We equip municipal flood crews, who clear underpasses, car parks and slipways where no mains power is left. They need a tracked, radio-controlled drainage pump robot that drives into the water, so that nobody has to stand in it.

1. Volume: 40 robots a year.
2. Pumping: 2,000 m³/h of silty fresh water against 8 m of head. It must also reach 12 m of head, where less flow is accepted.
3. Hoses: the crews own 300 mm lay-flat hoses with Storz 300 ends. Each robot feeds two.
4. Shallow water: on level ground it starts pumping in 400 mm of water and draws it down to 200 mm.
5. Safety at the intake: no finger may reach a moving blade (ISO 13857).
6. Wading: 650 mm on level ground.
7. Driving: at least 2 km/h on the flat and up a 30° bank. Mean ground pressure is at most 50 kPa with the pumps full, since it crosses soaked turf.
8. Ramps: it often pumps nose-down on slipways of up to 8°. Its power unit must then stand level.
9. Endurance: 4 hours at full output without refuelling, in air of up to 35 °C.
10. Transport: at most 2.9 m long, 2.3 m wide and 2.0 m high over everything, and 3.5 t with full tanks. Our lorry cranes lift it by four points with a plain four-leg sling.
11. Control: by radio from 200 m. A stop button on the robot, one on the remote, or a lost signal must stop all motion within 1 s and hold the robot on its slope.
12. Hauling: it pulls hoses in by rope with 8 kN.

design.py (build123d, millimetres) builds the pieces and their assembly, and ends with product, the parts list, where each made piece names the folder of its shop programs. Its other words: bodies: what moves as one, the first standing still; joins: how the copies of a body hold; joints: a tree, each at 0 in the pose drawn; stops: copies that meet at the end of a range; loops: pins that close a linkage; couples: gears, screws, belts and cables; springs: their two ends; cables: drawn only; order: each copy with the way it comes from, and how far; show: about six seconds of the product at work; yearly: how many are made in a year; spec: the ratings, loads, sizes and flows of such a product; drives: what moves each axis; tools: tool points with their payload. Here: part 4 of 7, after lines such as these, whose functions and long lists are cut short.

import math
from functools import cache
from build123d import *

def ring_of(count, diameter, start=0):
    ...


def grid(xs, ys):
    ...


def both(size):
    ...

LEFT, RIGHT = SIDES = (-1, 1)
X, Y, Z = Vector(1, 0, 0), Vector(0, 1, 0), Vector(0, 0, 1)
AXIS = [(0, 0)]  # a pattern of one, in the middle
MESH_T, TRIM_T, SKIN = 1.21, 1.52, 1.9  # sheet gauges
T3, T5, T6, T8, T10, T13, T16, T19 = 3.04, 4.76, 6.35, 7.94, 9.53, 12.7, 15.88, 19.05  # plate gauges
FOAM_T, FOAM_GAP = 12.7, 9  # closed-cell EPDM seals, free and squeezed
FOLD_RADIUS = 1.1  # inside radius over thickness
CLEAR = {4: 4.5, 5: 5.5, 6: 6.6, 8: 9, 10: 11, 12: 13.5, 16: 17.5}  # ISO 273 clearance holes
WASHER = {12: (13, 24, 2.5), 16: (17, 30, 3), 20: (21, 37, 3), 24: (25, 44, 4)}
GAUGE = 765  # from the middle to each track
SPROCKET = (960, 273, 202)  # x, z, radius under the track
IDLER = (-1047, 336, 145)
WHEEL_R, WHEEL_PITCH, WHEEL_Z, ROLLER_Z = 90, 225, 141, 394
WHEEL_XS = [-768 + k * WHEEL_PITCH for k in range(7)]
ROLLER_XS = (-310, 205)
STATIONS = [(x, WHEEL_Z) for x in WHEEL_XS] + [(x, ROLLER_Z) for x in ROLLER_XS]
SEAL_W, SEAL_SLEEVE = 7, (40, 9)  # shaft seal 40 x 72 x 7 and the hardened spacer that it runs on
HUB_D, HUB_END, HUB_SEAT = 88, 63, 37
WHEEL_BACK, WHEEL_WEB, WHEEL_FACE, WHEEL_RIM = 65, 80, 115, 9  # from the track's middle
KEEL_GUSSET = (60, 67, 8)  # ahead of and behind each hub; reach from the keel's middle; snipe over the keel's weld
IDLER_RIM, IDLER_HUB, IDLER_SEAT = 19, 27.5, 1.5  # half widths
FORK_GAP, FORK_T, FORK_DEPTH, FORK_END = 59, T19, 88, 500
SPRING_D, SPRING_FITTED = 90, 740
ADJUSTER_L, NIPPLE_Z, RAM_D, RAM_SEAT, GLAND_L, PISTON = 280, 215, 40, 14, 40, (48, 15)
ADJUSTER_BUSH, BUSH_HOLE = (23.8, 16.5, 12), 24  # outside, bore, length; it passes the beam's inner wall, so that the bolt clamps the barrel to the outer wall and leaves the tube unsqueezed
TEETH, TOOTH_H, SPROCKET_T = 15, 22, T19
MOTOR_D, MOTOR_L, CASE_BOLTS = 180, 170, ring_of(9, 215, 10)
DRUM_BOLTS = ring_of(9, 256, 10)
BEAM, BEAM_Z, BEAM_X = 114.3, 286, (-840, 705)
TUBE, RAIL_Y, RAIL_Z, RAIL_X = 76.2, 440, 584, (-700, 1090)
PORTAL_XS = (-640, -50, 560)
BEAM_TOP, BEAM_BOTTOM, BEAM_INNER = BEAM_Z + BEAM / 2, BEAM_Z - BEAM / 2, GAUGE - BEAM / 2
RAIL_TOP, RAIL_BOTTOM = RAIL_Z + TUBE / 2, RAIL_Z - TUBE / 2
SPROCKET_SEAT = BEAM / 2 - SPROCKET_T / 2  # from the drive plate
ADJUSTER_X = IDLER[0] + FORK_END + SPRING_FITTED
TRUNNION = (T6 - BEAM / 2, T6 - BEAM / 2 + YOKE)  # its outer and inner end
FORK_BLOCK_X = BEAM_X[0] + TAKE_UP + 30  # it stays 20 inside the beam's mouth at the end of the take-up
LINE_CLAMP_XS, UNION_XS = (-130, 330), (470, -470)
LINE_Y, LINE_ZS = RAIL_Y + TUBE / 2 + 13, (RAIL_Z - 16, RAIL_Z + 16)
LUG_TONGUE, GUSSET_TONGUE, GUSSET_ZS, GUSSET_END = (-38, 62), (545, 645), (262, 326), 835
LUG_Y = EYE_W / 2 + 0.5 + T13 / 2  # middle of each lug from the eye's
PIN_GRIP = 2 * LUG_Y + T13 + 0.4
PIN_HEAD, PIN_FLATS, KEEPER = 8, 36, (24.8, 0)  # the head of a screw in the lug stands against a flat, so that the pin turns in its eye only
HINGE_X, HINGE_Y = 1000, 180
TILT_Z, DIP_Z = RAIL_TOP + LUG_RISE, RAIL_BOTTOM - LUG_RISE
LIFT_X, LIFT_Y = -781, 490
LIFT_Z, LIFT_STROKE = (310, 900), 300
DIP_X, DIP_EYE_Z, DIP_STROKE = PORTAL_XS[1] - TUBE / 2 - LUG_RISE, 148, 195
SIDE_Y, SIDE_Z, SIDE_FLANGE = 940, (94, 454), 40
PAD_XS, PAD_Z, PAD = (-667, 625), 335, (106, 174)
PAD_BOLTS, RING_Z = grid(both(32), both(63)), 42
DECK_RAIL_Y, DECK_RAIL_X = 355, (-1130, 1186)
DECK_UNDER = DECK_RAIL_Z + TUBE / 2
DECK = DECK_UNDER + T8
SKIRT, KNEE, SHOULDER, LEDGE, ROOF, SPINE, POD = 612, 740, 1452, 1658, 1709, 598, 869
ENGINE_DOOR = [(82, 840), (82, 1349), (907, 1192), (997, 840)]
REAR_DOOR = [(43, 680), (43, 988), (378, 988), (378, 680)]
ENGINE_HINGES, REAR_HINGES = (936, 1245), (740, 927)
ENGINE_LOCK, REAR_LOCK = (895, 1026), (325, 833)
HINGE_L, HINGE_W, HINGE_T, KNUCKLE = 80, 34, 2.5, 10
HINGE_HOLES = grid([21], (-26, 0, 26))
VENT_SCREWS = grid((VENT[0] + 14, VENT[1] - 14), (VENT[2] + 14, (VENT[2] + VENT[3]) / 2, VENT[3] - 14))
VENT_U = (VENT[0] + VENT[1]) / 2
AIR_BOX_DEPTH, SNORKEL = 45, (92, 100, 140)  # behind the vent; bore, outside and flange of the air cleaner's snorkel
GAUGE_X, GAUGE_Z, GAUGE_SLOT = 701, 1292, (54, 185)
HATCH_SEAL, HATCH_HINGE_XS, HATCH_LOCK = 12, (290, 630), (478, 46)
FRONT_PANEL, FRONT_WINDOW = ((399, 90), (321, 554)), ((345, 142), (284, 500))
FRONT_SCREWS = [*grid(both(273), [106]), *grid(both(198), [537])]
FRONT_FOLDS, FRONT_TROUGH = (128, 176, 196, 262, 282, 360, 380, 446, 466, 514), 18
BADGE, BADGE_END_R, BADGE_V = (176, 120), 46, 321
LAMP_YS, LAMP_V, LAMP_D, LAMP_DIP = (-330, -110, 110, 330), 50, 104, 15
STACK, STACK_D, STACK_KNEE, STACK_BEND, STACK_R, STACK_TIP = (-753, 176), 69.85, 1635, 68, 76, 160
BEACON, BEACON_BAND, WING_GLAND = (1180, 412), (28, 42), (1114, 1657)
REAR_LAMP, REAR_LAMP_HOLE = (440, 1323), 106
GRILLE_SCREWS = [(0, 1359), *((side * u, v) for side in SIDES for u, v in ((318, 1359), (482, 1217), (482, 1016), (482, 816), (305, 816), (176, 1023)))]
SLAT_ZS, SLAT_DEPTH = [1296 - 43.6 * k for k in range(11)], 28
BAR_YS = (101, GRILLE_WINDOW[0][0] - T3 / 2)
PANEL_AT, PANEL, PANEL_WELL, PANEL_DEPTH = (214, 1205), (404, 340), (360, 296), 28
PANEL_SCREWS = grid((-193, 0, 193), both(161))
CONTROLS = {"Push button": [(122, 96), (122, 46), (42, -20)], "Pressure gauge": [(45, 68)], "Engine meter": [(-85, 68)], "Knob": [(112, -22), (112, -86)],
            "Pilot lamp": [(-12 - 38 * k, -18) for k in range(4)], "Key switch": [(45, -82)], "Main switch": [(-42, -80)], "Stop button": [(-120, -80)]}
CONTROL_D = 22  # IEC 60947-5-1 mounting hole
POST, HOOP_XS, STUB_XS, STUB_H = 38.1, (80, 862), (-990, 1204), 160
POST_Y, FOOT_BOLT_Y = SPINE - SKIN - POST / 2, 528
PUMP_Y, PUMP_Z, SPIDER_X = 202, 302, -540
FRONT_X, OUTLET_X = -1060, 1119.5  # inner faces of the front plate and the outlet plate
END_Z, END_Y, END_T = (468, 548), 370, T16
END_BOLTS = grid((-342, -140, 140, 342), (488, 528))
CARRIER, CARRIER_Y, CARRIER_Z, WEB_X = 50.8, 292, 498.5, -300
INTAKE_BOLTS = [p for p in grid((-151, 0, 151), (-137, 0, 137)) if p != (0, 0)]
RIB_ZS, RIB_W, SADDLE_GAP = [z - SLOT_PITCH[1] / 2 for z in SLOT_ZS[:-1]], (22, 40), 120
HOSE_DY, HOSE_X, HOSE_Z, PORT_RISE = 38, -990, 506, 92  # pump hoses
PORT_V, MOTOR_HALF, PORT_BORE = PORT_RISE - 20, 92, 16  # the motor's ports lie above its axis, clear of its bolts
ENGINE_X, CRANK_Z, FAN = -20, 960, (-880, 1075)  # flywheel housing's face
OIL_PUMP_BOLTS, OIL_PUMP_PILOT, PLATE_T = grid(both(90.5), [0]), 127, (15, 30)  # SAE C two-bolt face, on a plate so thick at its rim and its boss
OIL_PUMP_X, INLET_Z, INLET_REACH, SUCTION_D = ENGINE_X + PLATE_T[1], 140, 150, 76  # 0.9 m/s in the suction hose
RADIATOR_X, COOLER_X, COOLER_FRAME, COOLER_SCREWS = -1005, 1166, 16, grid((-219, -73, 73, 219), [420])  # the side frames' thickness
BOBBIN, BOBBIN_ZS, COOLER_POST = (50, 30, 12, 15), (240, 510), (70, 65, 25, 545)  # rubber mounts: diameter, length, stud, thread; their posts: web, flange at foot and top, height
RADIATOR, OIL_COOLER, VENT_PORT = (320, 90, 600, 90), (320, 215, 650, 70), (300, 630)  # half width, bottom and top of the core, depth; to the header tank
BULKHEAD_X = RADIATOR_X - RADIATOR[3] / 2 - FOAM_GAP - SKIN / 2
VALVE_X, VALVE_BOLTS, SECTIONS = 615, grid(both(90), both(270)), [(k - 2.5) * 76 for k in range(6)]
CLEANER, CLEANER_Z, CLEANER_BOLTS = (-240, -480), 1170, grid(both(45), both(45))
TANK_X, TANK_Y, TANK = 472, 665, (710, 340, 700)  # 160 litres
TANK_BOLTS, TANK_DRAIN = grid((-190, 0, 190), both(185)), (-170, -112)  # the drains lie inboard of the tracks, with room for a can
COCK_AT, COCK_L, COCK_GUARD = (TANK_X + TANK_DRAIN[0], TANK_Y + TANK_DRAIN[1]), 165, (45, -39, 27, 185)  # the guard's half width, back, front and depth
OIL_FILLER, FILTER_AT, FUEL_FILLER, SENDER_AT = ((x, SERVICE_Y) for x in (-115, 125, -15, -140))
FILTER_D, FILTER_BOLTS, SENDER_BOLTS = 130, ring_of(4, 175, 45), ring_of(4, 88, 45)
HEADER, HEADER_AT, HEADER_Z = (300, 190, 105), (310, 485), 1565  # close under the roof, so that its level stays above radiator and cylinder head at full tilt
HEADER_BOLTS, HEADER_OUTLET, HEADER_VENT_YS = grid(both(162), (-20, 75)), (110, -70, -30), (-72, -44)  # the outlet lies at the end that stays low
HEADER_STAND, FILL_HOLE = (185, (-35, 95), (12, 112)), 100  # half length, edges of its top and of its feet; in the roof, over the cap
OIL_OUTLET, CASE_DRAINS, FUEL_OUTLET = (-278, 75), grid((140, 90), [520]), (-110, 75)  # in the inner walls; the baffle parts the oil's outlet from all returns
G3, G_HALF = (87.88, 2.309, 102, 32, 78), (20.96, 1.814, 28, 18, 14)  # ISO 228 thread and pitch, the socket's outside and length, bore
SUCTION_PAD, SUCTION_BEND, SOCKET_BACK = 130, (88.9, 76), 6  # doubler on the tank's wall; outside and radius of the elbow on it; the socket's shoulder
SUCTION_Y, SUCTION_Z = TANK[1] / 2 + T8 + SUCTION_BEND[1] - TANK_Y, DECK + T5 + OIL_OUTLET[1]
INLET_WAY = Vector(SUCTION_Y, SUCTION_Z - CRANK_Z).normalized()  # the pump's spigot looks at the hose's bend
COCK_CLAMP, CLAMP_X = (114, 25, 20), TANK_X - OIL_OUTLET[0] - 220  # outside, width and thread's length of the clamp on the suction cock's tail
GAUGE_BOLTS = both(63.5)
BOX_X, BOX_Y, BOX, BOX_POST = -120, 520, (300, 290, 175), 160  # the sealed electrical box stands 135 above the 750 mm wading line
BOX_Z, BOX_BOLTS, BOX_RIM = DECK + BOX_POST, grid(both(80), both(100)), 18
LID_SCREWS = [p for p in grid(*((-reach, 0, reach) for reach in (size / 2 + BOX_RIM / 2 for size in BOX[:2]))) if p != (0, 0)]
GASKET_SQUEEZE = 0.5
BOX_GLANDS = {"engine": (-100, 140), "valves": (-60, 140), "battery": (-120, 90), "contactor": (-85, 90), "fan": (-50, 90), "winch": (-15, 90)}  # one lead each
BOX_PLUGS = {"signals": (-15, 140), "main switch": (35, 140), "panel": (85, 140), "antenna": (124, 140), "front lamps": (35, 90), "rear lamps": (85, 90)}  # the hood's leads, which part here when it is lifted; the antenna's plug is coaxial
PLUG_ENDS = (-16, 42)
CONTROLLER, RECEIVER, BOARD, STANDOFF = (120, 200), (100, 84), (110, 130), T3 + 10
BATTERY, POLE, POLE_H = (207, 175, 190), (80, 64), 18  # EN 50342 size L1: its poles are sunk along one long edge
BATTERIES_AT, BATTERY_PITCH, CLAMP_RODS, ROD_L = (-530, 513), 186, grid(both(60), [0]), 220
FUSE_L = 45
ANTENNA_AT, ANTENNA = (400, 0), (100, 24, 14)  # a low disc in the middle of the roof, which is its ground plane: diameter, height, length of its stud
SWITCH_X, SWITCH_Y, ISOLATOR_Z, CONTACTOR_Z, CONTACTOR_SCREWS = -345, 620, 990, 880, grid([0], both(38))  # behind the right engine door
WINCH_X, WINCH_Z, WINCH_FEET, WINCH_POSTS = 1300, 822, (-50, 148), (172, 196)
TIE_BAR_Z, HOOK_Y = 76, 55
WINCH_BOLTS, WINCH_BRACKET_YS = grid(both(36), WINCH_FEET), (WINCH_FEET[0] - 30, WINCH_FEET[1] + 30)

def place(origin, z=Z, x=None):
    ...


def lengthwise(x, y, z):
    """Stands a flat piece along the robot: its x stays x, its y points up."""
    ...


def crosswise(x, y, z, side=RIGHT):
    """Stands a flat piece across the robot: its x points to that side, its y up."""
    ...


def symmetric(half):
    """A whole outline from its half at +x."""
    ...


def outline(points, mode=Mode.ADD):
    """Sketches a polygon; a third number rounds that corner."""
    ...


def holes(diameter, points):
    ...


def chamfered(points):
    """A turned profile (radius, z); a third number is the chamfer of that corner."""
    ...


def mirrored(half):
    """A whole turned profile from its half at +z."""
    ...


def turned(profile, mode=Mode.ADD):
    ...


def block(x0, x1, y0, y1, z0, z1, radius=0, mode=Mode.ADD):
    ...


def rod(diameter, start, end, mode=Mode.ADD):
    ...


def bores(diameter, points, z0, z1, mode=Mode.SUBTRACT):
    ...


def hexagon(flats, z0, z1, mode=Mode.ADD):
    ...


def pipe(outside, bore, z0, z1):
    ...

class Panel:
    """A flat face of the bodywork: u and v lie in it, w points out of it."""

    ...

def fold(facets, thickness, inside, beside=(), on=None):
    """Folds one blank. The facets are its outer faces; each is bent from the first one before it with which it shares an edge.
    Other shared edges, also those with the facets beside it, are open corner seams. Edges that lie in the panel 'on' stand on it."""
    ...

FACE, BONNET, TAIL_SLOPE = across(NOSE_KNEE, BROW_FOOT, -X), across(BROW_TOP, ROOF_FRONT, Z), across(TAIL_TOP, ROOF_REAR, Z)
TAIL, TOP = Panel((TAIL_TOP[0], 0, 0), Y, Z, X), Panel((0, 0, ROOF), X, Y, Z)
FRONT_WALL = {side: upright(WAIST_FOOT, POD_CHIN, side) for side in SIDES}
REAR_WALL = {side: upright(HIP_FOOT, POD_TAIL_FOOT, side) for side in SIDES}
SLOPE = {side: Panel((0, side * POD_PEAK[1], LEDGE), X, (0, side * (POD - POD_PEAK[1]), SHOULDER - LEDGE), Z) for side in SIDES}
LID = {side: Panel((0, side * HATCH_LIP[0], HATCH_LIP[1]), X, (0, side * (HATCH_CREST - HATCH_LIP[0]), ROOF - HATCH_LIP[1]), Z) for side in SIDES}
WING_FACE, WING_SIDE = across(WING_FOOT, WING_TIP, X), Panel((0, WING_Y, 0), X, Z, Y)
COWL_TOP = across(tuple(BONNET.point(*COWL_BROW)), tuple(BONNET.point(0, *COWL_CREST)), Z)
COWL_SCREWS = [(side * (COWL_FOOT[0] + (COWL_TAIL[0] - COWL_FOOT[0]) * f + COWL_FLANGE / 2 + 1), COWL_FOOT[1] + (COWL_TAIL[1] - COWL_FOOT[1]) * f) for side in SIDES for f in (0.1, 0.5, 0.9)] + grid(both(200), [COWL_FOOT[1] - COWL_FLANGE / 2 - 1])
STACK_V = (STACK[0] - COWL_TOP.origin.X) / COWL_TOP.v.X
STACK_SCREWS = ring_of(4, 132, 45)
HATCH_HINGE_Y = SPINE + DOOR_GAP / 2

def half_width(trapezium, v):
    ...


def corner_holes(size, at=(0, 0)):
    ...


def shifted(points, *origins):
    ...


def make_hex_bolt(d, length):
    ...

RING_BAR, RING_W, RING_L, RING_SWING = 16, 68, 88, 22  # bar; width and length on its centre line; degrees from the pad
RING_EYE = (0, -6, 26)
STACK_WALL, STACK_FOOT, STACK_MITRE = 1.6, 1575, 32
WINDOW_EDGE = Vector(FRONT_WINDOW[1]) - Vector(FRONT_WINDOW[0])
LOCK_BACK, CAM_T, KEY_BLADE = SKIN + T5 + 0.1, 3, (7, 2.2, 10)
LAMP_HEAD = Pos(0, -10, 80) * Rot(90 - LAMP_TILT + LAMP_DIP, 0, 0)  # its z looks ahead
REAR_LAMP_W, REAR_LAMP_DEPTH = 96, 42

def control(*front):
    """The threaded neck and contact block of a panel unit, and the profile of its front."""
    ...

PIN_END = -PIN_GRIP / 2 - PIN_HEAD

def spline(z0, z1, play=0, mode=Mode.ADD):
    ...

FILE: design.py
@cache
def make_oil_pump():
    """Two load-sensing piston pumps in line; z runs back from the flange."""
    with BuildPart() as pump:
        block(-112, 112, -70, 70, 0, 20, 22)
        turned(chamfered([(0, -12), (OIL_PUMP_PILOT / 2 - 0.05, -12, 1), (OIL_PUMP_PILOT / 2 - 0.05, 0), (65, 0), (65, 80), (0, 80)]))
        for z in (80, 290):
            block(-95, 95, -95, 95, z, z + 180, 35)
            rod(40, (0, 95, z + 60), (0, 120, z + 60))
            block(40, 85, 90, 130, z + 90, z + 170, 5)  # regulator
        rod(150, (0, 0, 260), (0, 0, 290))
        for d, start, end in ((SUCTION_D, 80, INLET_REACH), (SUCTION_D + 3, INLET_REACH - 10, INLET_REACH - 4)):  # beaded spigot
            rod(d, Z * INLET_Z + INLET_WAY * start, Z * INLET_Z + INLET_WAY * end)
        rod(20, (-45, 95, 240), (-45, 115, 240))  # case drain
        bores(CLEAR[16], OIL_PUMP_BOLTS, 0, 20)
        turned(rotor_profile(-12, 0.1), Mode.SUBTRACT)
    return pump.part


def rotor_profile(start, play=0):
    shaft, barrel = 17.5 + play, 52 + play
    return [(0, start), (shaft, start), *(p for z in (140, 350) for p in ((shaft, z - play), (barrel, z - play), (barrel, z + 90 + play), (shaft, z + 90 + play))), (shaft, 455 + play), (0, 455 + play)]


@cache
def make_oil_pump_rotor():
    """The through shaft with both cylinder blocks."""
    with BuildPart() as rotor:
        turned(rotor_profile(-14))
        spline(-56, -14)
    return rotor.part


@cache
def make_valve_bank():
    """Six proportional sections between two inlet plates."""
    with BuildPart() as valve:
        block(-105, 105, -300, 300, 0, 4, 6)
        for y in both(265):
            block(-70, 70, y - 35, y + 35, 4, 150, 6)
        block(-65, 65, -230, 230, 10, 135)
        for y in SECTIONS:
            block(-75, 75, y - 36, y + 36, 4, 145, 5)
            block(-135, -75, y - 26, y + 26, 50, 125, 6)  # solenoid
        bores(CLEAR[8], VALVE_BOLTS, 0, 4)
    return valve.part


# ---- Tanks; y points away from the robot's middle

def tank_faces(turn):
    x, y = turn * TANK[0] / 2, turn * TANK[1] / 2
    return [[(*a, 0), (*b, 0), (*b, TANK[2]), (*a, TANK[2])] for a, b in (((-x, y), (x, y)), ((x, y), (x, -y)))]


def tank_wall(turn, *openings):
    with BuildPart() as wall:
        fold(tank_faces(turn), T3, (0, 0, 100), tank_faces(-turn))
        for diameter, (x, z) in openings:
            rod(diameter, (x, 0, z), (x, turn * TANK[1], z), Mode.SUBTRACT)
    return wall.part


FUEL_LID_SCREWS = shifted(SENDER_BOLTS, SENDER_AT)
GAUGE_HOLES = [(TANK_X - GAUGE_X, GAUGE_Z - DECK - T5 + dz) for dz in GAUGE_BOLTS]


@cache
def make_oil_tank_inner_wall():
    return tank_wall(-1, (G3[4], OIL_OUTLET), *((G_HALF[4], at) for at in CASE_DRAINS))


@cache
def make_fuel_tank_inner_wall():
    return tank_wall(-1, (G_HALF[4], FUEL_OUTLET))


@cache
def make_fuel_tank_wall():
    return tank_wall(1)


@cache
def make_oil_tank_wall():
    return tank_wall(1, *((CLEAR[12], at) for at in GAUGE_HOLES))


@cache
def make_tank_floor():
    with BuildPart() as floor:
        with BuildSketch():
            RectangleRounded(TANK[0] + 6, TANK[1] + 56, 6)
            holes(CLEAR[8], TANK_BOLTS)
            holes(G_HALF[4], [TANK_DRAIN])
        extrude(amount=T5 / 2, both=True)
    return floor.part


def tank_lid(*openings):
    with BuildPart() as lid:
        with BuildSketch():
            RectangleRounded(TANK[0] + 8, TANK[1] + 8, 6)
            for diameter, points in openings:
                holes(diameter, points)
        extrude(amount=T6 / 2, both=True)
    return lid.part


@cache
def make_oil_tank_lid():
    """The filter's opening is also the hand hole for cleaning."""
    return tank_lid((62, [OIL_FILLER]), (FILTER_D + 1, [FILTER_AT]), (8, shifted(FILTER_BOLTS, FILTER_AT)))


@cache
def make_fuel_tank_lid():
    return tank_lid((62, [FUEL_FILLER]), (60, [SENDER_AT]), (6, FUEL_LID_SCREWS))


@cache
def make_tank_baffle():
    with BuildPart() as baffle:
        with BuildSketch():
            outline(symmetric([(TANK[1] / 2 - 50, 0), (TANK[1] / 2 - T3, 50), (TANK[1] / 2 - T3, 480)]))
            holes(70, grid(both(75), (160, 340)))
        extrude(amount=T3 / 2, both=True)
    return baffle.part


def cock_length(size):
    return round(size[0] + 32)


@cache
def make_suction_pad():
    with BuildPart() as pad:
        with BuildSketch():
            Circle(SUCTION_PAD / 2)
            holes(G3[4], AXIS)
        extrude(amount=T8 / 2, both=True)
    return pad.part


@cache
def make_suction_elbow():
    """Lays the cock along the tank's wall, which leaves room for a long hose with a bend."""
    outside, radius = SUCTION_BEND
    with BuildPart() as elbow:
        with BuildSketch():
            Circle(outside / 2)
            Circle(G3[4] / 2, mode=Mode.SUBTRACT)
        revolve(axis=Axis((radius, 0, 0), Y), revolution_arc=90)
    return elbow.part


@cache
def make_suction_socket():
    with BuildPart() as socket:
        pipe(G3[2], G3[0], 0, G3[3])
        pipe(G3[2], G3[4], -SOCKET_BACK, 0)
    return socket.part


@cache
def make_cock_clamp():
    """x runs along the cock, and z = 0 is the deck."""
    (outside, width, tap), z = COCK_CLAMP, SUCTION_Z - DECK
    with BuildPart() as clamp:
        bores(22, AXIS, 0, z - G3[2] / 2, Mode.ADD)
        block(*both(width / 2), *both(outside / 2 + 14), z - 5, z + 5)
        rod(outside, (-width / 2, 0, z), (width / 2, 0, z))
        rod(G3[2] - 0.08, (-width, 0, z), (width, 0, z), Mode.SUBTRACT)
        bores(10, grid([0], both(outside / 2 + 7)), z + 5, z + 9, Mode.ADD)  # its screws
        bores(10, AXIS, 0, tap)
    return clamp.part


@cache
def make_ball_valve(size, hose, lever):
    """z = 0 is the socket's mouth; two band clamps hold the hose on its barbs."""
    (d, _, outside, depth, _), end = size, cock_length(size)
    barbs, stem = [p for k in range(3) for p in ((hose / 2, end + (k + 1) * hose / 5), (hose / 2 + 1, end + (k + 1) * hose / 5))], 0.4 * end
    with BuildPart() as valve:
        turned([(0.44 * hose, 4 - depth), (d / 2, 4 - depth), (d / 2, 0), (outside / 2, 0), (0.65 * outside, 0.2 * end), (0.65 * outside, 0.6 * end), (outside / 2, 0.75 * end), (outside / 2, end), (hose / 2, end), *barbs,
                (hose / 2 - 0.3, end + 0.8 * hose), (0.44 * hose, end + 0.8 * hose)])
        rod(0.3 * d, (0, 0.55 * outside, stem), (0, 0.65 * outside + 18, stem))
        block(*both(0.1 * d + 6), 0.65 * outside + 14, 0.65 * outside + 18, *sorted((stem - math.copysign(15, lever), stem + lever)))
    return valve.part


@cache
def make_drain_cock():
    """Lets the water out of the fuel; its stem brings it under the hood's skirt, and a screw cap closes its spout."""
    ball = COCK_L - 31
    with BuildPart() as cock:
        turned(chamfered([(7, -14), (G_HALF[0] / 2, -14, 1), (G_HALF[0] / 2, ball - 13), (15, ball - 13, 3), (15, ball + 13, 3), (6, ball + 13), (6, COCK_L - 12), (8, COCK_L - 12), (8, COCK_L, 1),
                          (0, COCK_L), (0, ball - 7), (7, ball - 7)]))
        for z in (0, ball - 23):
            hexagon(27, z, z + 10)
        bores(14, AXIS, -14, ball - 7)
        rod(8, (0, -12, ball), (0, -24, ball))
        block(-20, 20, -25, -21, ball - 5, ball + 5)  # wing handle
    return cock.part


@cache
def make_cock_guard():
    """Hangs under the deck, open to the outside, and wards off what the track carries round; x = y = 0 is the cock."""
    half, back, front, depth = COCK_GUARD
    cheeks = [[(x, back, 0), (x, front, 0), (x, front, 20 - depth), (x, front - 20, -depth), (x, back, -depth)] for x in both(half)]
    with BuildPart() as guard:
        fold([[cheeks[0][0], cheeks[1][0], cheeks[1][-1], cheeks[0][-1]], *cheeks], T5, (0, 0, -depth / 2))
    return guard.part


@cache
def make_drain_plug():
    with BuildPart() as plug:
        turned(chamfered([(0, -14), (G_HALF[0] / 2, -14, 1), (G_HALF[0] / 2, 0), (13, 0), (13, 5, 1), (0, 5)]))
        hexagon(10, -3, 5, Mode.SUBTRACT)
    return plug.part


@cache
def make_hose_stud():
    with BuildPart() as stud:
        hexagon(27, 0, 8)
        turned(chamfered([(0, -14), (G_HALF[0] / 2, -14, 1), (G_HALF[0] / 2, 0), (9, 0), (9, 30, 1), (0, 30)]))
        bores(12, AXIS, -14, 30)
    return stud.part


@cache
def make_filler_neck():
    with BuildPart() as neck:
        turned([(31, 0), (42, 0), (42, 4), (38, 4), (38, 45), (31, 45)])
    return neck.part


@cache
def make_filler_cap():
    with BuildPart() as cap:
        turned(chamfered([(38, 28), (46, 28), (46, 66, 6), (0, 66), (0, 45), (38, 45)]))
        bores(12, ring_of(8, 98), 28, 66)
    return cap.part


@cache
def make_return_filter():
    """Its cap screws off and its element, 95 across, comes out through the hatch."""
    r = FILTER_D / 2
    with BuildPart() as unit:
        turned(chamfered([(0, -300), (r, -300, 10), (r, 0), (98, 0), (98, 10), (r, 10), (r, 70, 5), (0, 70)]))
        hexagon(32, 70, 82)
        rod(48, (0, 0, 40), (0, -90, 40))
        bores(CLEAR[8], FILTER_BOLTS, 0, 10)
    return unit.part


@cache
def make_fuel_sender():
    with BuildPart() as unit:
        turned(chamfered([(0, -660), (15, -660), (15, 0), (54, 0), (54, 6), (33, 6), (33, 30, 4), (0, 30)]))
        bores(CLEAR[6], SENDER_BOLTS, 0, 6)
    return unit.part


@cache
def make_header_stand():
    """Stands on the fuel tank's lid; z = 0 is its top."""
    (half, top, foot), low = HEADER_STAND, DECK + T5 + TANK[2] + T6 - HEADER_Z
    legs = [[(x, top[0], 0), (x, top[1], 0), (x, top[1], -15), (x, foot[1], low), (x, foot[0], low), (x, top[0], -15)] for x in both(half)]
    with BuildPart() as stand:
        fold([[*legs[0][:2], *legs[1][1::-1]], *legs], T5, (0, 40, low / 2))
        bores(6, HEADER_BOLTS, -T5, 0)
    return stand.part


@cache
def make_header_tank():
    """The highest point of the coolant's circuit. Filled cold to 3 l, it keeps 2.5 l of air for 0.8 l of expansion."""
    (length, width, height), top = HEADER, HEADER[2] + 4
    with BuildPart() as tank:
        block(*both(HEADER_BOLTS[-1][0] + 10), HEADER_BOLTS[0][1] - 12, HEADER_BOLTS[1][1] + 12, 0, 4, 8)
        block(*both(length / 2), *both(width / 2), 4, top, 14)
        turned(chamfered([(0, top), (18, top), (18, top + 8), (28, top + 8), (28, top + 22, 3), (0, top + 22)]))  # pressure cap
        rod(19, HEADER_OUTLET, (*HEADER_OUTLET[:2], 4))
        for y in HEADER_VENT_YS:
            rod(8, (-length / 2 - 25, y, top - 18), (-length / 2, y, top - 18))
        bores(CLEAR[6], HEADER_BOLTS, 0, 4)
    return tank.part


@cache
def make_level_gauge():
    with BuildPart() as gauge:
        block(-21, 21, -86, 86, 0, 16, 8)
        block(-10, 10, -42, 42, 8, 16, mode=Mode.SUBTRACT)
        bores(12.5, grid([0], GAUGE_BOLTS), 0, 16)
    return gauge.part


@cache
def make_gauge_glass():
    with BuildPart() as glass:
        block(-10, 10, -42, 42, 8, 15)
    return glass.part


# ---- Electrical box

def box_corners(z):
    return [(u * BOX[0] / 2, v * BOX[1] / 2, z) for u, v in ((-1, -1), (1, -1), (1, 1), (-1, 1))]


BOX_WALLS = [[low[k - 1], low[k], high[k], high[k - 1]] for low, high in [(box_corners(0), box_corners(BOX[2]))] for k in range(4)]
BOX_INSIDE = (BOX[0] - 2 * T3 - 4, BOX[1] - 2 * T3)
LID_Z = BOX[2] + T5 + T3 - GASKET_SQUEEZE


@cache
def make_box_tray():
    """Its seams are welded tight, and its floor has no hole."""
    with BuildPart() as tray:
        fold([box_corners(0), *BOX_WALLS[1::2]], T3, (0, 0, 100), BOX_WALLS[::2])
        for diameter, leads in ((16.3, BOX_GLANDS), (CONTROL_D + 0.3, BOX_PLUGS)):
            for x, z in leads.values():
                rod(diameter, (x, -BOX[1], z), (x, 0, z), Mode.SUBTRACT)
    return tray.part


@cache
def make_box_end():
    with BuildPart() as end:
        with BuildSketch():
            outline(symmetric([(BOX_INSIDE[1] / 2, T3, FOLD_RADIUS * T3), (BOX_INSIDE[1] / 2, BOX[2])]))
        extrude(amount=T3 / 2, both=True)
    return end.part


def box_top(thickness, hole, opening=None):
    with BuildPart() as plate:
        with BuildSketch():
            RectangleRounded(BOX[0] + 2 * BOX_RIM, BOX[1] + 2 * BOX_RIM, BOX_RIM / 2)
            holes(hole, LID_SCREWS)
            if opening:
                RectangleRounded(*opening, 3, mode=Mode.SUBTRACT)
        extrude(amount=thickness / 2, both=True)
    return plate.part


@cache
def make_box_rim():
    """The lid's screws go into it outside the sealed room."""
    return box_top(T5, 5, BOX_INSIDE)


@cache
def make_box_gasket():
    return box_top(T3, CLEAR[5], BOX_INSIDE)


@cache
def make_box_lid():
    return box_top(T3, CLEAR[5])


@cache
def make_battery():
    length, width, height = BATTERY
    with BuildPart() as battery:
        block(*both(length / 2), *both(width / 2), 0, height, 8)
        for x in both(POLE[0]):
            block(x - 26, x + 26, POLE[1] - 22, width, height - POLE_H, height, mode=Mode.SUBTRACT)
            bores(18, [(x, POLE[1])], height - POLE_H, height, Mode.ADD)
    return battery.part


@cache
def make_battery_frame():
    with BuildPart() as frame:
        with BuildSketch():
            RectangleRounded(BATTERY[0] + 18, BATTERY_PITCH + BATTERY[1] + 18, 8)
            with Locations(*grid([0], both(BATTERY_PITCH / 2))):
                RectangleRounded(BATTERY[0] + 1, BATTERY[1] + 1, 8, mode=Mode.SUBTRACT)
            Rectangle(2 * CLAMP_RODS[1][0] + 20, 20, mode=Mode.SUBTRACT)
        extrude(amount=T5 / 2, both=True)
    return frame.part


@cache
def make_battery_clamp():
    with BuildPart() as clamp:
        with BuildSketch():
            RectangleRounded(170, 80, 8)
            holes(CLEAR[8], CLAMP_RODS)
        extrude(amount=T5 / 2, both=True)
    return clamp.part


@cache
def make_switch_bracket():
    """z = 0 is the deck, y = 0 the face that carries isolator and contactor."""
    top, left, right = ISOLATOR_Z - DECK + 40, -40, 45
    with BuildPart() as bracket:
        fold([[(*a, 0), (*b, 0), (*b, top), (*a, top)] for a, b in (((left, 0), (right, 0)), ((right, 0), (right, -45)))], T5, (0, -20, 100))
        face = Panel((0, 0, -DECK), X, Z, Y)
        face.pierce(CONTROL_D + 0.3, [(0, ISOLATOR_Z)], 2 * T5)
        face.pierce(5, shifted(CONTACTOR_SCREWS, (0, CONTACTOR_Z)), 2 * T5)
    return bracket.part


@cache
def make_isolator():
    with BuildPart() as isolator:
        control((30, 0), (30, 24, 4), (0, 24))
        block(-30, 30, -5, 5, 24, 46, 4)
    return isolator.part


@cache
def make_winch_contactor():
    with BuildPart() as contactor:
        block(-14, 14, -45, 45, 0, 4, 7)
        turned(chamfered([(0, 0), (29, 0), (29, 56, 3), (0, 56)]))
        bores(8, grid(both(13), [0]), 56, 70, Mode.ADD)
        bores(CLEAR[5], CONTACTOR_SCREWS, 0, 4)
    return contactor.part


@cache
def make_battery_fuse():
    """Clamps on the plus pole, with a stud for the starter and a fused one each for winch and board."""
    with BuildPart() as fuse:
        block(-FUSE_L, 15, -18, 18, 1, POLE_H, 4)
        bores(18, AXIS, 0, POLE_H)
    return fuse.part


@cache
def make_antenna():
    """Its coaxial lead plugs into its hollow stud."""
    diameter, height, stud = ANTENNA
    with BuildPart() as antenna:
        turned(chamfered([(0, -stud), (8, -stud, 1), (8, 0), (diameter / 2, 0), (diameter / 2, 6), (diameter / 2 - 10, height, 4), (0, height)]))
    return antenna.part


@cache
def make_gauge_bolt():
    """Hollow, so that the oil reaches the glass."""
    with BuildPart() as bolt:
        add(make_hex_bolt(12, 30))
        bores(5, AXIS, -30, -4)
        rod(4, (-6, 0, -8), (6, 0, -8), Mode.SUBTRACT)
    return bolt.part


def sealed_unit(size, height):
    block(*both(size[0] / 2), *both(size[1] / 2), 0, 3, 5)
    block(*both(size[0] / 2 - 13), *both(size[1] / 2 - 3), 3, height, 6)
    block(-24, 24, -14, 14, height, height + 14, 4)  # keyed socket
    bores(CLEAR[4], corner_holes(size), 0, 3)


@cache
def make_controller():
    with BuildPart() as unit:
        sealed_unit(CONTROLLER, 42)
    return unit.part


@cache
def make_radio_receiver():
    with BuildPart() as unit:
        sealed_unit(RECEIVER, 36)
    return unit.part


@cache
def make_relay_board():
    with BuildPart() as board:
        with BuildSketch():
            Rectangle(*BOARD)
            holes(4.3, corner_holes(BOARD))
        extrude(amount=1.6)
    return board.part


@cache
def make_standoff():
    with BuildPart() as standoff:
        turned([(0, T3), (4.5, T3), (4.5, T3 + 1), (4, T3 + 1), (4, STANDOFF), (2, STANDOFF), (2, T3 + 1.5), (0, T3 + 1.5)])
    return standoff.part


@cache
def make_box_gland():
    with BuildPart() as gland:
        turned([(0, -9), (8, -9), (8, 6), (10.5, 6), (10.5, 20), (8, 26), (0, 26)])
        hexagon(20, 0, 4)
        bores(10.5, AXIS, -9, 26)
    return gland.part


@cache
def make_box_plug():
    """The socket with its plug screwed on."""
    with BuildPart() as plug:
        turned(chamfered([(0, PLUG_ENDS[0]), (CONTROL_D / 2, PLUG_ENDS[0], 1), (CONTROL_D / 2, 0), (14.5, 0), (14.5, 4), (11, 4), (11, 8), (14, 8), (14, 24, 1), (10, 24), (8, PLUG_ENDS[1]), (0, PLUG_ENDS[1])]))
    return plug.part


@cache
def make_box_gland_nut():
    with BuildPart() as nut:
        hexagon(20, 0, 5)
        bores(16, AXIS, 0, 5)
    return nut.part


# ---- Winch

@cache
def make_winch():
    """Gear case with its free-spool knob on the left, motor on the right; y runs along the drum."""
    foot, (left, right) = DECK - WINCH_Z, WINCH_FEET
    with BuildPart() as winch:
        for y in WINCH_FEET:
            rod(132, (0, y - 11, 0), (0, y + 11, 0))
            block(-50, 50, y - 11, y + 11, foot, 0)
            block(-46, 46, y - 11, y + 11, 0, 84, 4)
        for x in both(34):  # screws of the tie bars
            rod(13, (x, left - 16, TIE_BAR_Z), (x, left, TIE_BAR_Z))
            rod(13, (x, right, TIE_BAR_Z), (x, right + 16, TIE_BAR_Z))
        rod(134, (0, -175, 0), (0, left, 0))
        rod(84, (0, -228, 0), (0, -175, 0))
        for x, z in ring_of(12, 90):  # the knob's grip
            rod(12, (x, -228, z), (x, -200, z), Mode.SUBTRACT)
        block(-34, 34, -240, -228, -7, 7, 3)
        for x, z in ring_of(4, 112, 45):
            rod(11, (x, -180, z), (x, -175, z))
        for x, z in ring_of(4, 124, 45):  # bosses of the gear case
            rod(18, (x, -175, z), (x, -150, z))
        rod(112, (0, right, 0), (0, 238, 0))
        rod(96, (0, 238, 0), (0, 246, 0))
        for x, z in ring_of(16, 120):  # the motor's cap has a fluted rim, a raised panel and two grooves
            rod(14, (x, 226, z), (x, 238, z), Mode.SUBTRACT)
        block(-38, 38, 246, 247.5, -10, 10)
        for z in both(20):
            block(-48, 48, 245, 246, z - 1, z + 1, mode=Mode.SUBTRACT)
        bores(10, grid([0], WINCH_POSTS), 45, 78, Mode.ADD)  # terminals
        rod(30, (0, left, 0), (0, right, 0))
        bores(8, WINCH_BOLTS, foot, foot + 18)
    return winch.part


@cache
def make_winch_tie_bar():
    with BuildPart() as bar:
        rod(13, (0, WINCH_FEET[0] + 11, TIE_BAR_Z), (0, WINCH_FEET[1] - 11, TIE_BAR_Z))
    return bar.part


@cache
def make_winch_hook():
    """Parked on the rear tie bar."""
    with BuildPart() as hook:
        with BuildSketch(Plane.XZ):
            with Locations((10.5, 0)):
                Circle(4)
        revolve(axis=Axis.Z, revolution_arc=270)
        rod(8, (10.5, 0, 0), (10.5, -34, 0))
        with Locations(place((10.5, -42, 0), X)):
            Torus(9, 3)
    return hook.part


@cache
def make_winch_drum():
    """With two layers of 6 mm rope."""
    half, rope = (WINCH_FEET[1] - WINCH_FEET[0]) / 2 - 11.2, 6.5
    turns = [p for k in range(int((half - 5) / rope)) for p in ((55, (k + 0.5) * rope), (52, (k + 1) * rope))]
    with BuildPart() as drum:
        turned(mirrored([(15.05, half), (64, half), (64, half - 4), (52, half - 4), *turns[::-1], (52, 0.5)]))
    return drum.part


@cache
def make_line_union():
    with BuildPart() as union:
        rod(18, (0, 0, -24), (0, 0, 24))
        for z0, z1 in ((-26, -9), (-4, 4), (9, 26)):
            hexagon(22, z0, z1)
        bores(12, AXIS, -26, 26)
    return union.part


@cache
def make_line_clamp():
    with BuildPart() as clamp:
        block(-15, 15, -30, 30, 0, 26, 4)
        for z in LINE_ZS:
            rod(12, (-15, z - RAIL_Z, 13), (15, z - RAIL_Z, 13), Mode.SUBTRACT)
        bores(CLEAR[6], AXIS, 0, 26)
    return clamp.part


def outward(x, y, z, side):
    """A place on that side of the robot, with its z pointing out."""
    return place((x, side * y, z), Y * side, X * -side)


HOME = [Location()]
AXLES = [outward(x, GAUGE, z, side) for side in SIDES for x, z in STATIONS]
IDLERS = [outward(IDLER[0], GAUGE, IDLER[1], side) for side in SIDES]
UNITS = [outward(SPROCKET[0], BEAM_INNER, SPROCKET[1], side) for side in SIDES]
PADS = [outward(x, SIDE_Y, PAD_Z, side) for side in SIDES for x in PAD_XS]
ADJUSTERS = [place((ADJUSTER_X, side * GAUGE, BEAM_Z), X, Z * side) for side in SIDES]  # the nipples face inward, clear of the side plates
FLIP = Rot(180, 0, 0)


def leg_places(x):
    return [crosswise(x + dx, 0, 0, side) for side in SIDES for dx in both((TUBE - T13) / 2)]


def at_both_ends(places, z):
    return [at * turn * Pos(0, 0, z) for at in places for turn in (Location(), FLIP)]


def pattern(places, points, z, down=False):
    return [at * Pos(x, y, z) * (FLIP if down else Location()) for at in places for x, y in points]

# Doors: panel, outline, hinge levels, lock; left engine, left rear, right engine, right rear
DOORS = [door for side in SIDES for door in ((FRONT_WALL[side], ENGINE_DOOR, ENGINE_HINGES, ENGINE_LOCK), (REAR_WALL[side], REAR_DOOR, REAR_HINGES, REAR_LOCK))]

HINGES = [wall.out(door[0][0], v) for wall, door, levels, _ in DOORS for v in levels] + [place((x, side * HATCH_HINGE_Y, ROOF), Z, Y * side) for side in SIDES for x in HATCH_HINGE_XS]
LOCKS = [wall.out(*lock) for wall, _, _, lock in DOORS] + [place(LID[side].point(*HATCH_LOCK), LID[side].w, -LID[side].v) for side in SIDES]
WINGS = LOCKS[:4] + [lock * Rot(0, 0, 90) for lock in LOCKS[4:]]  # all wings lie level when shut
BANDS = [Pos(0, 2 * SPINE - SKIN, 0).inverse(), Location()]
PANEL_PLACE = REAR_WALL[RIGHT].flat(0, *PANEL_AT)
LAMPS = [BONNET.out(y, LAMP_V) * Rot(0, 0, 180) for y in LAMP_YS]
REAR_LAMPS = [TAIL.out(y, REAR_LAMP[1]) for y in both(REAR_LAMP[0])]
GLANDS = [WING_GLAND, (WING_GLAND[0] - 16, WING_GLAND[1] - 47)]


def slat_places(levels, sides=(RIGHT,)):
    return [place((TAIL.origin.X + T3, 0, z), Z * -side, Y * side) for side in sides for z in levels]


def trough_place(side, v):
    along = FACE.u * side * WINDOW_EDGE.X + FACE.v * WINDOW_EDGE.Y
    return place(FACE.point(side * (half_width(FRONT_WINDOW, v) + SKIN / 2), v, -SKIN), along.cross(FACE.w), along)


def bar_places(y):
    return [place((TAIL.origin.X + T3, side * y, 0), Y, Z) for side in SIDES]

PUMPS = [crosswise(SPIDER_X, side * PUMP_Y, PUMP_Z) for side in SIDES]
HINGE_PINS = [place((HINGE_X, side * HINGE_Y, z), Y * side, way) for z, way in ((TILT_Z, -Z), (DIP_Z, Z)) for side in SIDES]
PINS = HINGE_PINS + [place((LIFT_X, side * LIFT_Y, z), Y * -side, X) for z in LIFT_Z for side in SIDES] + [place((DIP_X, 0, z), Y, X) for z in (RAIL_Z, DIP_EYE_Z)]
LIFTS = [Pos(LIFT_X, side * LIFT_Y, LIFT_Z[0]) for side in SIDES]
DIP = [place((DIP_X, 0, RAIL_Z), -Z, X)]


def along_pumps(*levels):
    return [at * Pos(0, 0, z) for at in PUMPS for z in levels]


def on_pumps(points, rise):
    return [Pos(SPIDER_X + dx, side * PUMP_Y + dy, PUMP_Z + rise) for side in SIDES for dx, dy in points]


def over_pumps(offsets, rise):
    return on_pumps(grid([HOSE_X - SPIDER_X], offsets), rise)


def beside_motors(reach):
    """Places in line with the motors' ports, their z outward and their y up."""
    return [at * place((way * reach, PORT_V, HOSE_X - SPIDER_X), X * way, Z * -way) for at in PUMPS for way in SIDES]


TANKS = [place((TANK_X, side * TANK_Y, DECK + T5), Z, X * side) for side in SIDES]
SUCTION_PORT, FUEL_PORT, *DRAIN_PORTS = (tank * outward(x, TANK[1] / 2, z, LEFT) for tank, (x, z) in ((TANKS[0], OIL_OUTLET), (TANKS[1], FUEL_OUTLET), *((TANKS[0], at) for at in CASE_DRAINS)))
TANK_DRAINS = pattern(TANKS, [TANK_DRAIN], -T5, down=True)
COCK_PORT = SUCTION_PORT * place((SUCTION_BEND[1] + SOCKET_BACK, 0, T8 + SUCTION_BEND[1]), X, Y)
TANK_LID = TANK[2] + T6
FILLERS = [tank * Pos(*at, TANK_LID) for tank, at in zip(TANKS, (OIL_FILLER, FUEL_FILLER))]
HEADER_PLACE = Pos(*HEADER_AT, HEADER_Z)
ENGINE, BELL, OIL_PUMP = [Pos(ENGINE_X, 0, CRANK_Z)], [crosswise(ENGINE_X, 0, CRANK_Z)], [crosswise(OIL_PUMP_X, 0, CRANK_Z)]
EBOX = [Pos(BOX_X, BOX_Y, BOX_Z)]
GAUGE_PLACE = [outward(GAUGE_X, TANK_Y + TANK[1] / 2, GAUGE_Z, LEFT)]
LINE_CLAMPS = [outward(x, RAIL_Y + TUBE / 2, RAIL_Z, side) for side in SIDES for x in LINE_CLAMP_XS]
SPRING_SEATS = [place((IDLER[0] + FORK_END, side * GAUGE, BEAM_Z), X) for side in SIDES]
BATTERY_PLACES = [Pos(BATTERIES_AT[0], BATTERIES_AT[1] + side * BATTERY_PITCH / 2, DECK) * Rot(0, 0, 90 - 90 * side) for side in SIDES]  # their poles lie clear of the clamp
LEADS = {name: EBOX[0] * outward(x, BOX[1] / 2, z, LEFT) for name, (x, z) in (BOX_GLANDS | BOX_PLUGS).items()}
ISOLATOR, CONTACTOR = ([outward(SWITCH_X, SWITCH_Y, z, RIGHT)] for z in (ISOLATOR_Z, CONTACTOR_Z))
COOLER_SIDES = [(x, half + COOLER_FRAME, side) for x, half in ((RADIATOR_X, RADIATOR[0]), (COOLER_X, OIL_COOLER[0])) for side in SIDES]
BOBBINS = [outward(x, y, DECK + z, side) for x, y, side in COOLER_SIDES for z in BOBBIN_ZS]


def on_deck(points, z=0):
    return [Pos(x, y, DECK + z) for x, y in points]

# Where the copies stand: those of the left side first, then those of the right.
AT = {
    "Track beam": [place((BEAM_X[0], side * GAUGE, BEAM_Z), X, Z * side) for side in SIDES],
    "Keel": [lengthwise(0, side * GAUGE, WHEEL_Z) for side in SIDES],
    "Keel gusset": [crosswise(x + dx, side * GAUGE, WHEEL_Z, way) for side in SIDES for x in WHEEL_XS for dx in both(KEEL_GUSSET[0]) for way in SIDES],
    "Roller saddle": [lengthwise(x, side * GAUGE, ROLLER_Z) for side in SIDES for x in ROLLER_XS],
    "Wheel hub": AXLES,
    "Drive plate": [lengthwise(SPROCKET[0], side * (BEAM_INNER - T19 / 2), SPROCKET[1]) for side in SIDES],
    "Drive gusset": [place((0, 0, z), Z * side, X) for side in SIDES for z in GUSSET_ZS],
    "Front leg plate": leg_places(PORTAL_XS[0]),
    "Leg plate": leg_places(PORTAL_XS[1]),
    "Rear leg plate": leg_places(PORTAL_XS[2]),
    "Crawler rail": [place((RAIL_X[0], side * RAIL_Y, RAIL_Z), X, Z * side) for side in SIDES],
    "Crawler cross tube": [place((x, TUBE / 2 - RAIL_Y, RAIL_Z), Y, X) for x in (*PORTAL_XS, HINGE_X)],
    "Rest pad": [Pos(PORTAL_XS[0], side * DECK_RAIL_Y, RAIL_TOP + T19 / 2) for side in SIDES],
    "Fork lug": [*(place((HINGE_X, side * HINGE_Y + dy, z), Y, way) for z, way in ((TILT_Z, -Z), (DIP_Z, Z)) for side in SIDES for dy in both(LUG_Y)), *(lengthwise(DIP_X, dy, RAIL_Z) for dy in both(LUG_Y))],
    "Cylinder lug": [lengthwise(LIFT_X, side * LIFT_Y + dy, LIFT_Z[0]) for side in SIDES for dy in both(LUG_Y)],
    "Pad arm": [crosswise(x, side * (GAUGE + BEAM / 2), PAD_Z, side) for side in SIDES for x in PAD_XS],
    "Pad seat": pattern(PADS, [(0, 0)], -T5 - T13 / 2),
    "Wheel axle": AXLES,
    "Wheel bearing inner": at_both_ends(AXLES, HUB_SEAT),
    "Wheel bearing outer": at_both_ends(AXLES, HUB_SEAT),
    "Wheel seal": at_both_ends(AXLES, HUB_END - SEAL_W),
    "Wheel spacer": at_both_ends(AXLES, WHEEL_BACK - SEAL_SLEEVE[1]),
    "Road wheel": at_both_ends(AXLES, 0),
    "Wheel washer": at_both_ends(AXLES, WHEEL_WEB),
    "Wheel nut": at_both_ends(AXLES, WHEEL_WEB + WASHER[24][2]),
    "Idler": IDLERS,
    "Idler axle": IDLERS,
    "Idler bearing inner": at_both_ends(IDLERS, IDLER_SEAT),
    "Idler bearing outer": at_both_ends(IDLERS, IDLER_SEAT),
    "Idler seal": at_both_ends(IDLERS, IDLER_HUB - SEAL_W),
    "Idler spacer": at_both_ends(IDLERS, FORK_GAP / 2 - SEAL_SLEEVE[1]),
    "Idler washer": at_both_ends(IDLERS, FORK_GAP / 2 + FORK_T),
    "Idler bolt": at_both_ends(IDLERS, FORK_GAP / 2 + FORK_T + WASHER[16][2]),
    "Fork plate": [lengthwise(IDLER[0], side * GAUGE + dy, IDLER[1]) for side in SIDES for dy in both((FORK_GAP + FORK_T) / 2)],
    "Fork block": [crosswise(FORK_BLOCK_X, side * GAUGE, BEAM_Z) for side in SIDES],
    "Spring block": [crosswise(IDLER[0] + FORK_END - T19 / 2, side * GAUGE, BEAM_Z) for side in SIDES],
    "Recoil spring": SPRING_SEATS,
    "Inner spring": SPRING_SEATS,
    "Track adjuster": ADJUSTERS,
    "Adjuster ram": ADJUSTERS,
    "Tie rod nut": pattern(ADJUSTERS, AXIS, -SPRING_FITTED - T19, down=True),
    "Adjuster bolt": [outward(ADJUSTER_X + ADJUSTER_L, GAUGE + BEAM / 2, BEAM_Z, side) for side in SIDES],
    "Adjuster bush": [outward(ADJUSTER_X + ADJUSTER_L, GAUGE - TRUNNION[1], BEAM_Z, side) * FLIP for side in SIDES],
    "Adjuster nut": [outward(ADJUSTER_X + ADJUSTER_L, GAUGE - TRUNNION[1] - ADJUSTER_BUSH[2], BEAM_Z, side) * FLIP for side in SIDES],
    "Travel motor": UNITS,
    "Travel rotor": UNITS,
    "Travel drum": UNITS,
    "Travel motor washer": pattern(UNITS, CASE_BOLTS, -T19, down=True),  # it keeps the bolt's tip inside the flange, clear of the drum
    "Travel motor bolt": pattern(UNITS, CASE_BOLTS, -T19 - WASHER[12][2], down=True),
    "Sprocket": [lengthwise(SPROCKET[0], side * GAUGE, SPROCKET[1]) for side in SIDES],
    "Sprocket bolt": pattern(UNITS, DRUM_BOLTS, SPROCKET_SEAT + SPROCKET_T),
    "Track": [lengthwise(0, side * GAUGE, 0) for side in SIDES],
    "Left side plate": HOME,
    "Right side plate": HOME,
    "Lifting pad": pattern(PADS, [(0, 0)], T19 / 2),
    "Pad bolt": pattern(PADS, PAD_BOLTS, T19),
    "Ring swivel": pattern(PADS, [(0, RING_Z)], T19),
    "Lifting ring": [at * Pos(RING_EYE) * Rot(-RING_SWING, 0, 0) for at in pattern(PADS, [(0, RING_Z)], T19)],
    "Nose": HOME,
    "Bonnet": HOME,
    "Roof": HOME,
    "Left cheek": HOME,
    "Right cheek": HOME,
    "Front band": BANDS,
    "Rear band": BANDS,
    "Left ledge": HOME,
    "Right ledge": HOME,
    "Left pod wall": HOME,
    "Right pod wall": HOME,
    "Left pod slope": HOME,
    "Right pod slope": HOME,
    "Air outlet": HOME,
    "Hoop post": [Pos(x, side * POST_Y, DECK + T13) for side in SIDES for x in HOOP_XS],
    "Hoop bow": [place((x, POST / 2 - POST_Y, ROOF - SKIN - POST / 2), Y, X) for x in HOOP_XS],
    "Stub post": [Pos(x, side * POST_Y, DECK + T13) for side in SIDES for x in STUB_XS],
    "Post foot": [place((x, side * POST_Y, DECK + T13 / 2), Z, X * side) for side in SIDES for x in (*HOOP_XS, *STUB_XS)],
    "Hood bolt": [place((x, side * FOOT_BOLT_Y, DECK_UNDER), -Z) for side in SIDES for x in (*HOOP_XS, *STUB_XS)],
    "Engine door jamb": [FRONT_WALL[side].flat(-SKIN - T5 / 2) for side in SIDES],
    "Rear door jamb": [REAR_WALL[side].flat(-SKIN - T5 / 2) for side in SIDES],
    "Hinge strip": [Pos(0, side * (HATCH_HINGE_Y + leaf * HINGE_HOLES[0][0]), ROOF - SKIN - T5 / 2) for leaf in (-1, 1) for side in SIDES],
    "Lamp bracket": REAR_LAMPS,
    "Bulkhead": [crosswise(BULKHEAD_X, 0, 0)],
    "Radiator seal": [crosswise(BULKHEAD_X + (SKIN + FOAM_T) / 2, 0, 0)],
    "Cooler baffle": HOME,
    "Fill hole plug": [Pos(*HEADER_AT, ROOF)],
    "Left engine door": [FRONT_WALL[LEFT].flat(-SKIN / 2)],
    "Right engine door": [FRONT_WALL[RIGHT].flat(-SKIN / 2)],
    "Rear door": [REAR_WALL[side].flat(-SKIN / 2) for side in SIDES],
    "Engine door stiffener": [FRONT_WALL[side].flat(-SKIN - T5 / 2) for side in SIDES],
    "Rear door stiffener": [REAR_WALL[side].flat(-SKIN - T5 / 2) for side in SIDES],
    "Door vent": [FRONT_WALL[LEFT].flat(TRIM_T / 2)],
    "Air box": [FRONT_WALL[LEFT].flat(-SKIN)],
    "Snorkel seal": [FRONT_WALL[LEFT].flat(-SKIN - AIR_BOX_DEPTH - FOAM_T / 2, VENT_U, CLEANER_Z)],
    "Vent nut": [FRONT_WALL[LEFT].into(*p, -SKIN) for p in VENT_SCREWS],
    "Vent screw": [FRONT_WALL[LEFT].out(*p, TRIM_T) for p in VENT_SCREWS],
    "Left hatch": HOME,
    "Right hatch": HOME,
    "Hatch seal": [SLOPE[side].flat(HATCH_SEAL / 2) for side in SIDES],
    "Hinge wall leaf": HINGES,
    "Hinge door leaf": HINGES,
    "Hinge wall screw": pattern(HINGES, [(-x, y) for x, y in HINGE_HOLES], HINGE_T),
    "Hinge door screw": pattern(HINGES, HINGE_HOLES, HINGE_T),
    "Lock housing": WINGS,
    "Lock handle": WINGS,
    "Lock key": WINGS[1:4],
    "Lock ring nut": pattern(LOCKS, [(0, 0)], -SKIN, down=True),
    "Door cam": LOCKS[:4],
    "Hatch cam": LOCKS[4:],
    "Cam screw": pattern(LOCKS, [(0, 0)], -LOCK_BACK - CAM_T, down=True),
    "Cowl": HOME,
    "Cowl flange": [BONNET.flat(SKIN / 2)],
    "Cowl nut": [BONNET.into(*p, -SKIN) for p in COWL_SCREWS],
    "Cowl screw": [BONNET.out(*p, SKIN) for p in COWL_SCREWS],
    "Stack flange": [COWL_TOP.flat(TRIM_T / 2, STACK[1], STACK_V + 0.1)],
    "Stack riser": [Pos(*STACK, STACK_FOOT)],
    "Stack funnel": [Pos(*STACK, STACK_FOOT)],
    "Stack elbow": [Pos(*STACK, STACK_KNEE)],
    "Stack tip": [Pos(STACK[0], STACK[1] + STACK_R, STACK_KNEE) * Rot(-STACK_BEND, 0, 0) * Pos(0, -STACK_R, 0)],
    "Stack nut": [COWL_TOP.into(STACK[1] + u, STACK_V + v, -SKIN) for u, v in STACK_SCREWS],
    "Stack screw": [COWL_TOP.out(STACK[1] + u, STACK_V + v, TRIM_T) for u, v in STACK_SCREWS],
    "Front frame": [FACE.flat(SKIN / 2)],
    "Front liner": [FACE.flat(-SKIN / 2)],
    "Front mesh": [place(FACE.point(0, 0, -SKIN), FACE.w, -Y)],
    "Trough end": [trough_place(side, sum(FRONT_FOLDS[k:k + 2]) / 2) for side in SIDES for k in (2, 6)],
    "Badge": [FACE.flat(TRIM_T / 2 - SKIN, 0, BADGE_V)],
    "Front nut": [FACE.into(*p, -SKIN) for p in FRONT_SCREWS],
    "Front screw": [FACE.out(*p, SKIN) for p in FRONT_SCREWS],
    "Grille frame": [TAIL.flat(T3 / 2)],
    "Inner bar": bar_places(BAR_YS[0]),
    "Outer bar": bar_places(BAR_YS[1]),
    "Top slat": slat_places(SLAT_ZS[:3]),
    "Long slat": slat_places(SLAT_ZS[3:6]),
    "First arch slat": slat_places(SLAT_ZS[6:7], SIDES),
    "Second arch slat": slat_places(SLAT_ZS[7:8], SIDES),
    "Third arch slat": slat_places(SLAT_ZS[8:9], SIDES),
    "Short slat": slat_places(SLAT_ZS[9:], SIDES),
    "Grille nut": [TAIL.into(*p, -SKIN) for p in GRILLE_SCREWS],
    "Grille screw": [TAIL.out(*p, T3) for p in GRILLE_SCREWS],
    "Front lamp": LAMPS,
    "Front lamp lens": [at * LAMP_HEAD for at in LAMPS],
    "Front lamp nut": pattern(LAMPS, [(0, 0)], -SKIN, down=True),
    "Rear lamp": REAR_LAMPS,
    "Rear lamp lens": REAR_LAMPS,
    "Rear lamp nut": pattern(REAR_LAMPS, [(0, 0)], -REAR_LAMP_DEPTH - T3, down=True),
    "Beacon base": [Pos(*BEACON, ROOF)],
    "Beacon band": [Pos(*BEACON, ROOF)],
    "Beacon dome": [Pos(*BEACON, ROOF)],
    "Outlet gland": [WING_SIDE.out(*p) for p in GLANDS],
    "Outlet gland nut": [WING_SIDE.into(*p, -SKIN) for p in GLANDS],
    "Panel frame": [PANEL_PLACE * Pos(0, 0, -TRIM_T / 2)],
    "Panel tray": [PANEL_PLACE],
    "Panel nut": pattern([PANEL_PLACE], PANEL_SCREWS, SKIN),
    "Panel screw": pattern([PANEL_PLACE], PANEL_SCREWS, -TRIM_T, down=True),
    "Push button": pattern([PANEL_PLACE], CONTROLS["Push button"], PANEL_DEPTH - TRIM_T, down=True),
    "Pressure gauge": pattern([PANEL_PLACE], CONTROLS["Pressure gauge"], PANEL_DEPTH - TRIM_T, down=True),
    "Engine meter": pattern([PANEL_PLACE], CONTROLS["Engine meter"], PANEL_DEPTH - TRIM_T, down=True),
    "Knob": pattern([PANEL_PLACE], CONTROLS["Knob"], PANEL_DEPTH - TRIM_T, down=True),
    "Pilot lamp": pattern([PANEL_PLACE], CONTROLS["Pilot lamp"], PANEL_DEPTH - TRIM_T, down=True),
    "Key switch": pattern([PANEL_PLACE], CONTROLS["Key switch"], PANEL_DEPTH - TRIM_T, down=True),
    "Main switch": pattern([PANEL_PLACE], CONTROLS["Main switch"], PANEL_DEPTH - TRIM_T, down=True),
    "Stop button": pattern([PANEL_PLACE], CONTROLS["Stop button"], PANEL_DEPTH - TRIM_T, down=True),
    "Control nut": pattern([PANEL_PLACE], [p for points in CONTROLS.values() for p in points], PANEL_DEPTH),
    "Pivot pin": PINS,
    "Pin washer": pattern(PINS, AXIS, PIN_GRIP / 2),
    "Pin nut": pattern(PINS, AXIS, PIN_GRIP / 2 + WASHER[20][2]),
    "Keeper screw": pattern(PINS, [KEEPER], -LUG_Y - T13 / 2, down=True),
    "Grease nipple": pattern(PINS, AXIS, PIN_END, down=True),
    "Hinge eye": [lengthwise(HINGE_X, side * HINGE_Y, z) for z in (TILT_Z, DIP_Z) for side in SIDES],
    "Hinge bush": HINGE_PINS,
    "Lift barrel": LIFTS,
    "Lift rod": LIFTS,
    "Dip barrel": DIP,
    "Dip rod": DIP,
    "Carrier rail": [place((FRONT_X + END_T, side * CARRIER_Y, CARRIER_Z), X, -Z) for side in SIDES],
    "Carrier end": [crosswise(x, 0, 0) for x in (FRONT_X + END_T / 2, OUTLET_X - END_T / 2)],
    "Carrier web": [crosswise(WEB_X, 0, 0)],
    "Pipe saddle": [crosswise(DIP_X + dx, 0, 0) for dx in both((SADDLE_GAP + T10) / 2)],
    "Eye plate": [lengthwise(DIP_X, dy, DIP_EYE_Z) for dy in both(LUG_Y)],
    "Front plate": [crosswise(FRONT_X - T6 / 2, 0, 0)],
    "Front plate bolt": [place((FRONT_X - T6, y, z), -X) for y, z in END_BOLTS + [(side * PUMP_Y + u, PUMP_Z + v) for side in SIDES for u, v in INTAKE_BOLTS]],
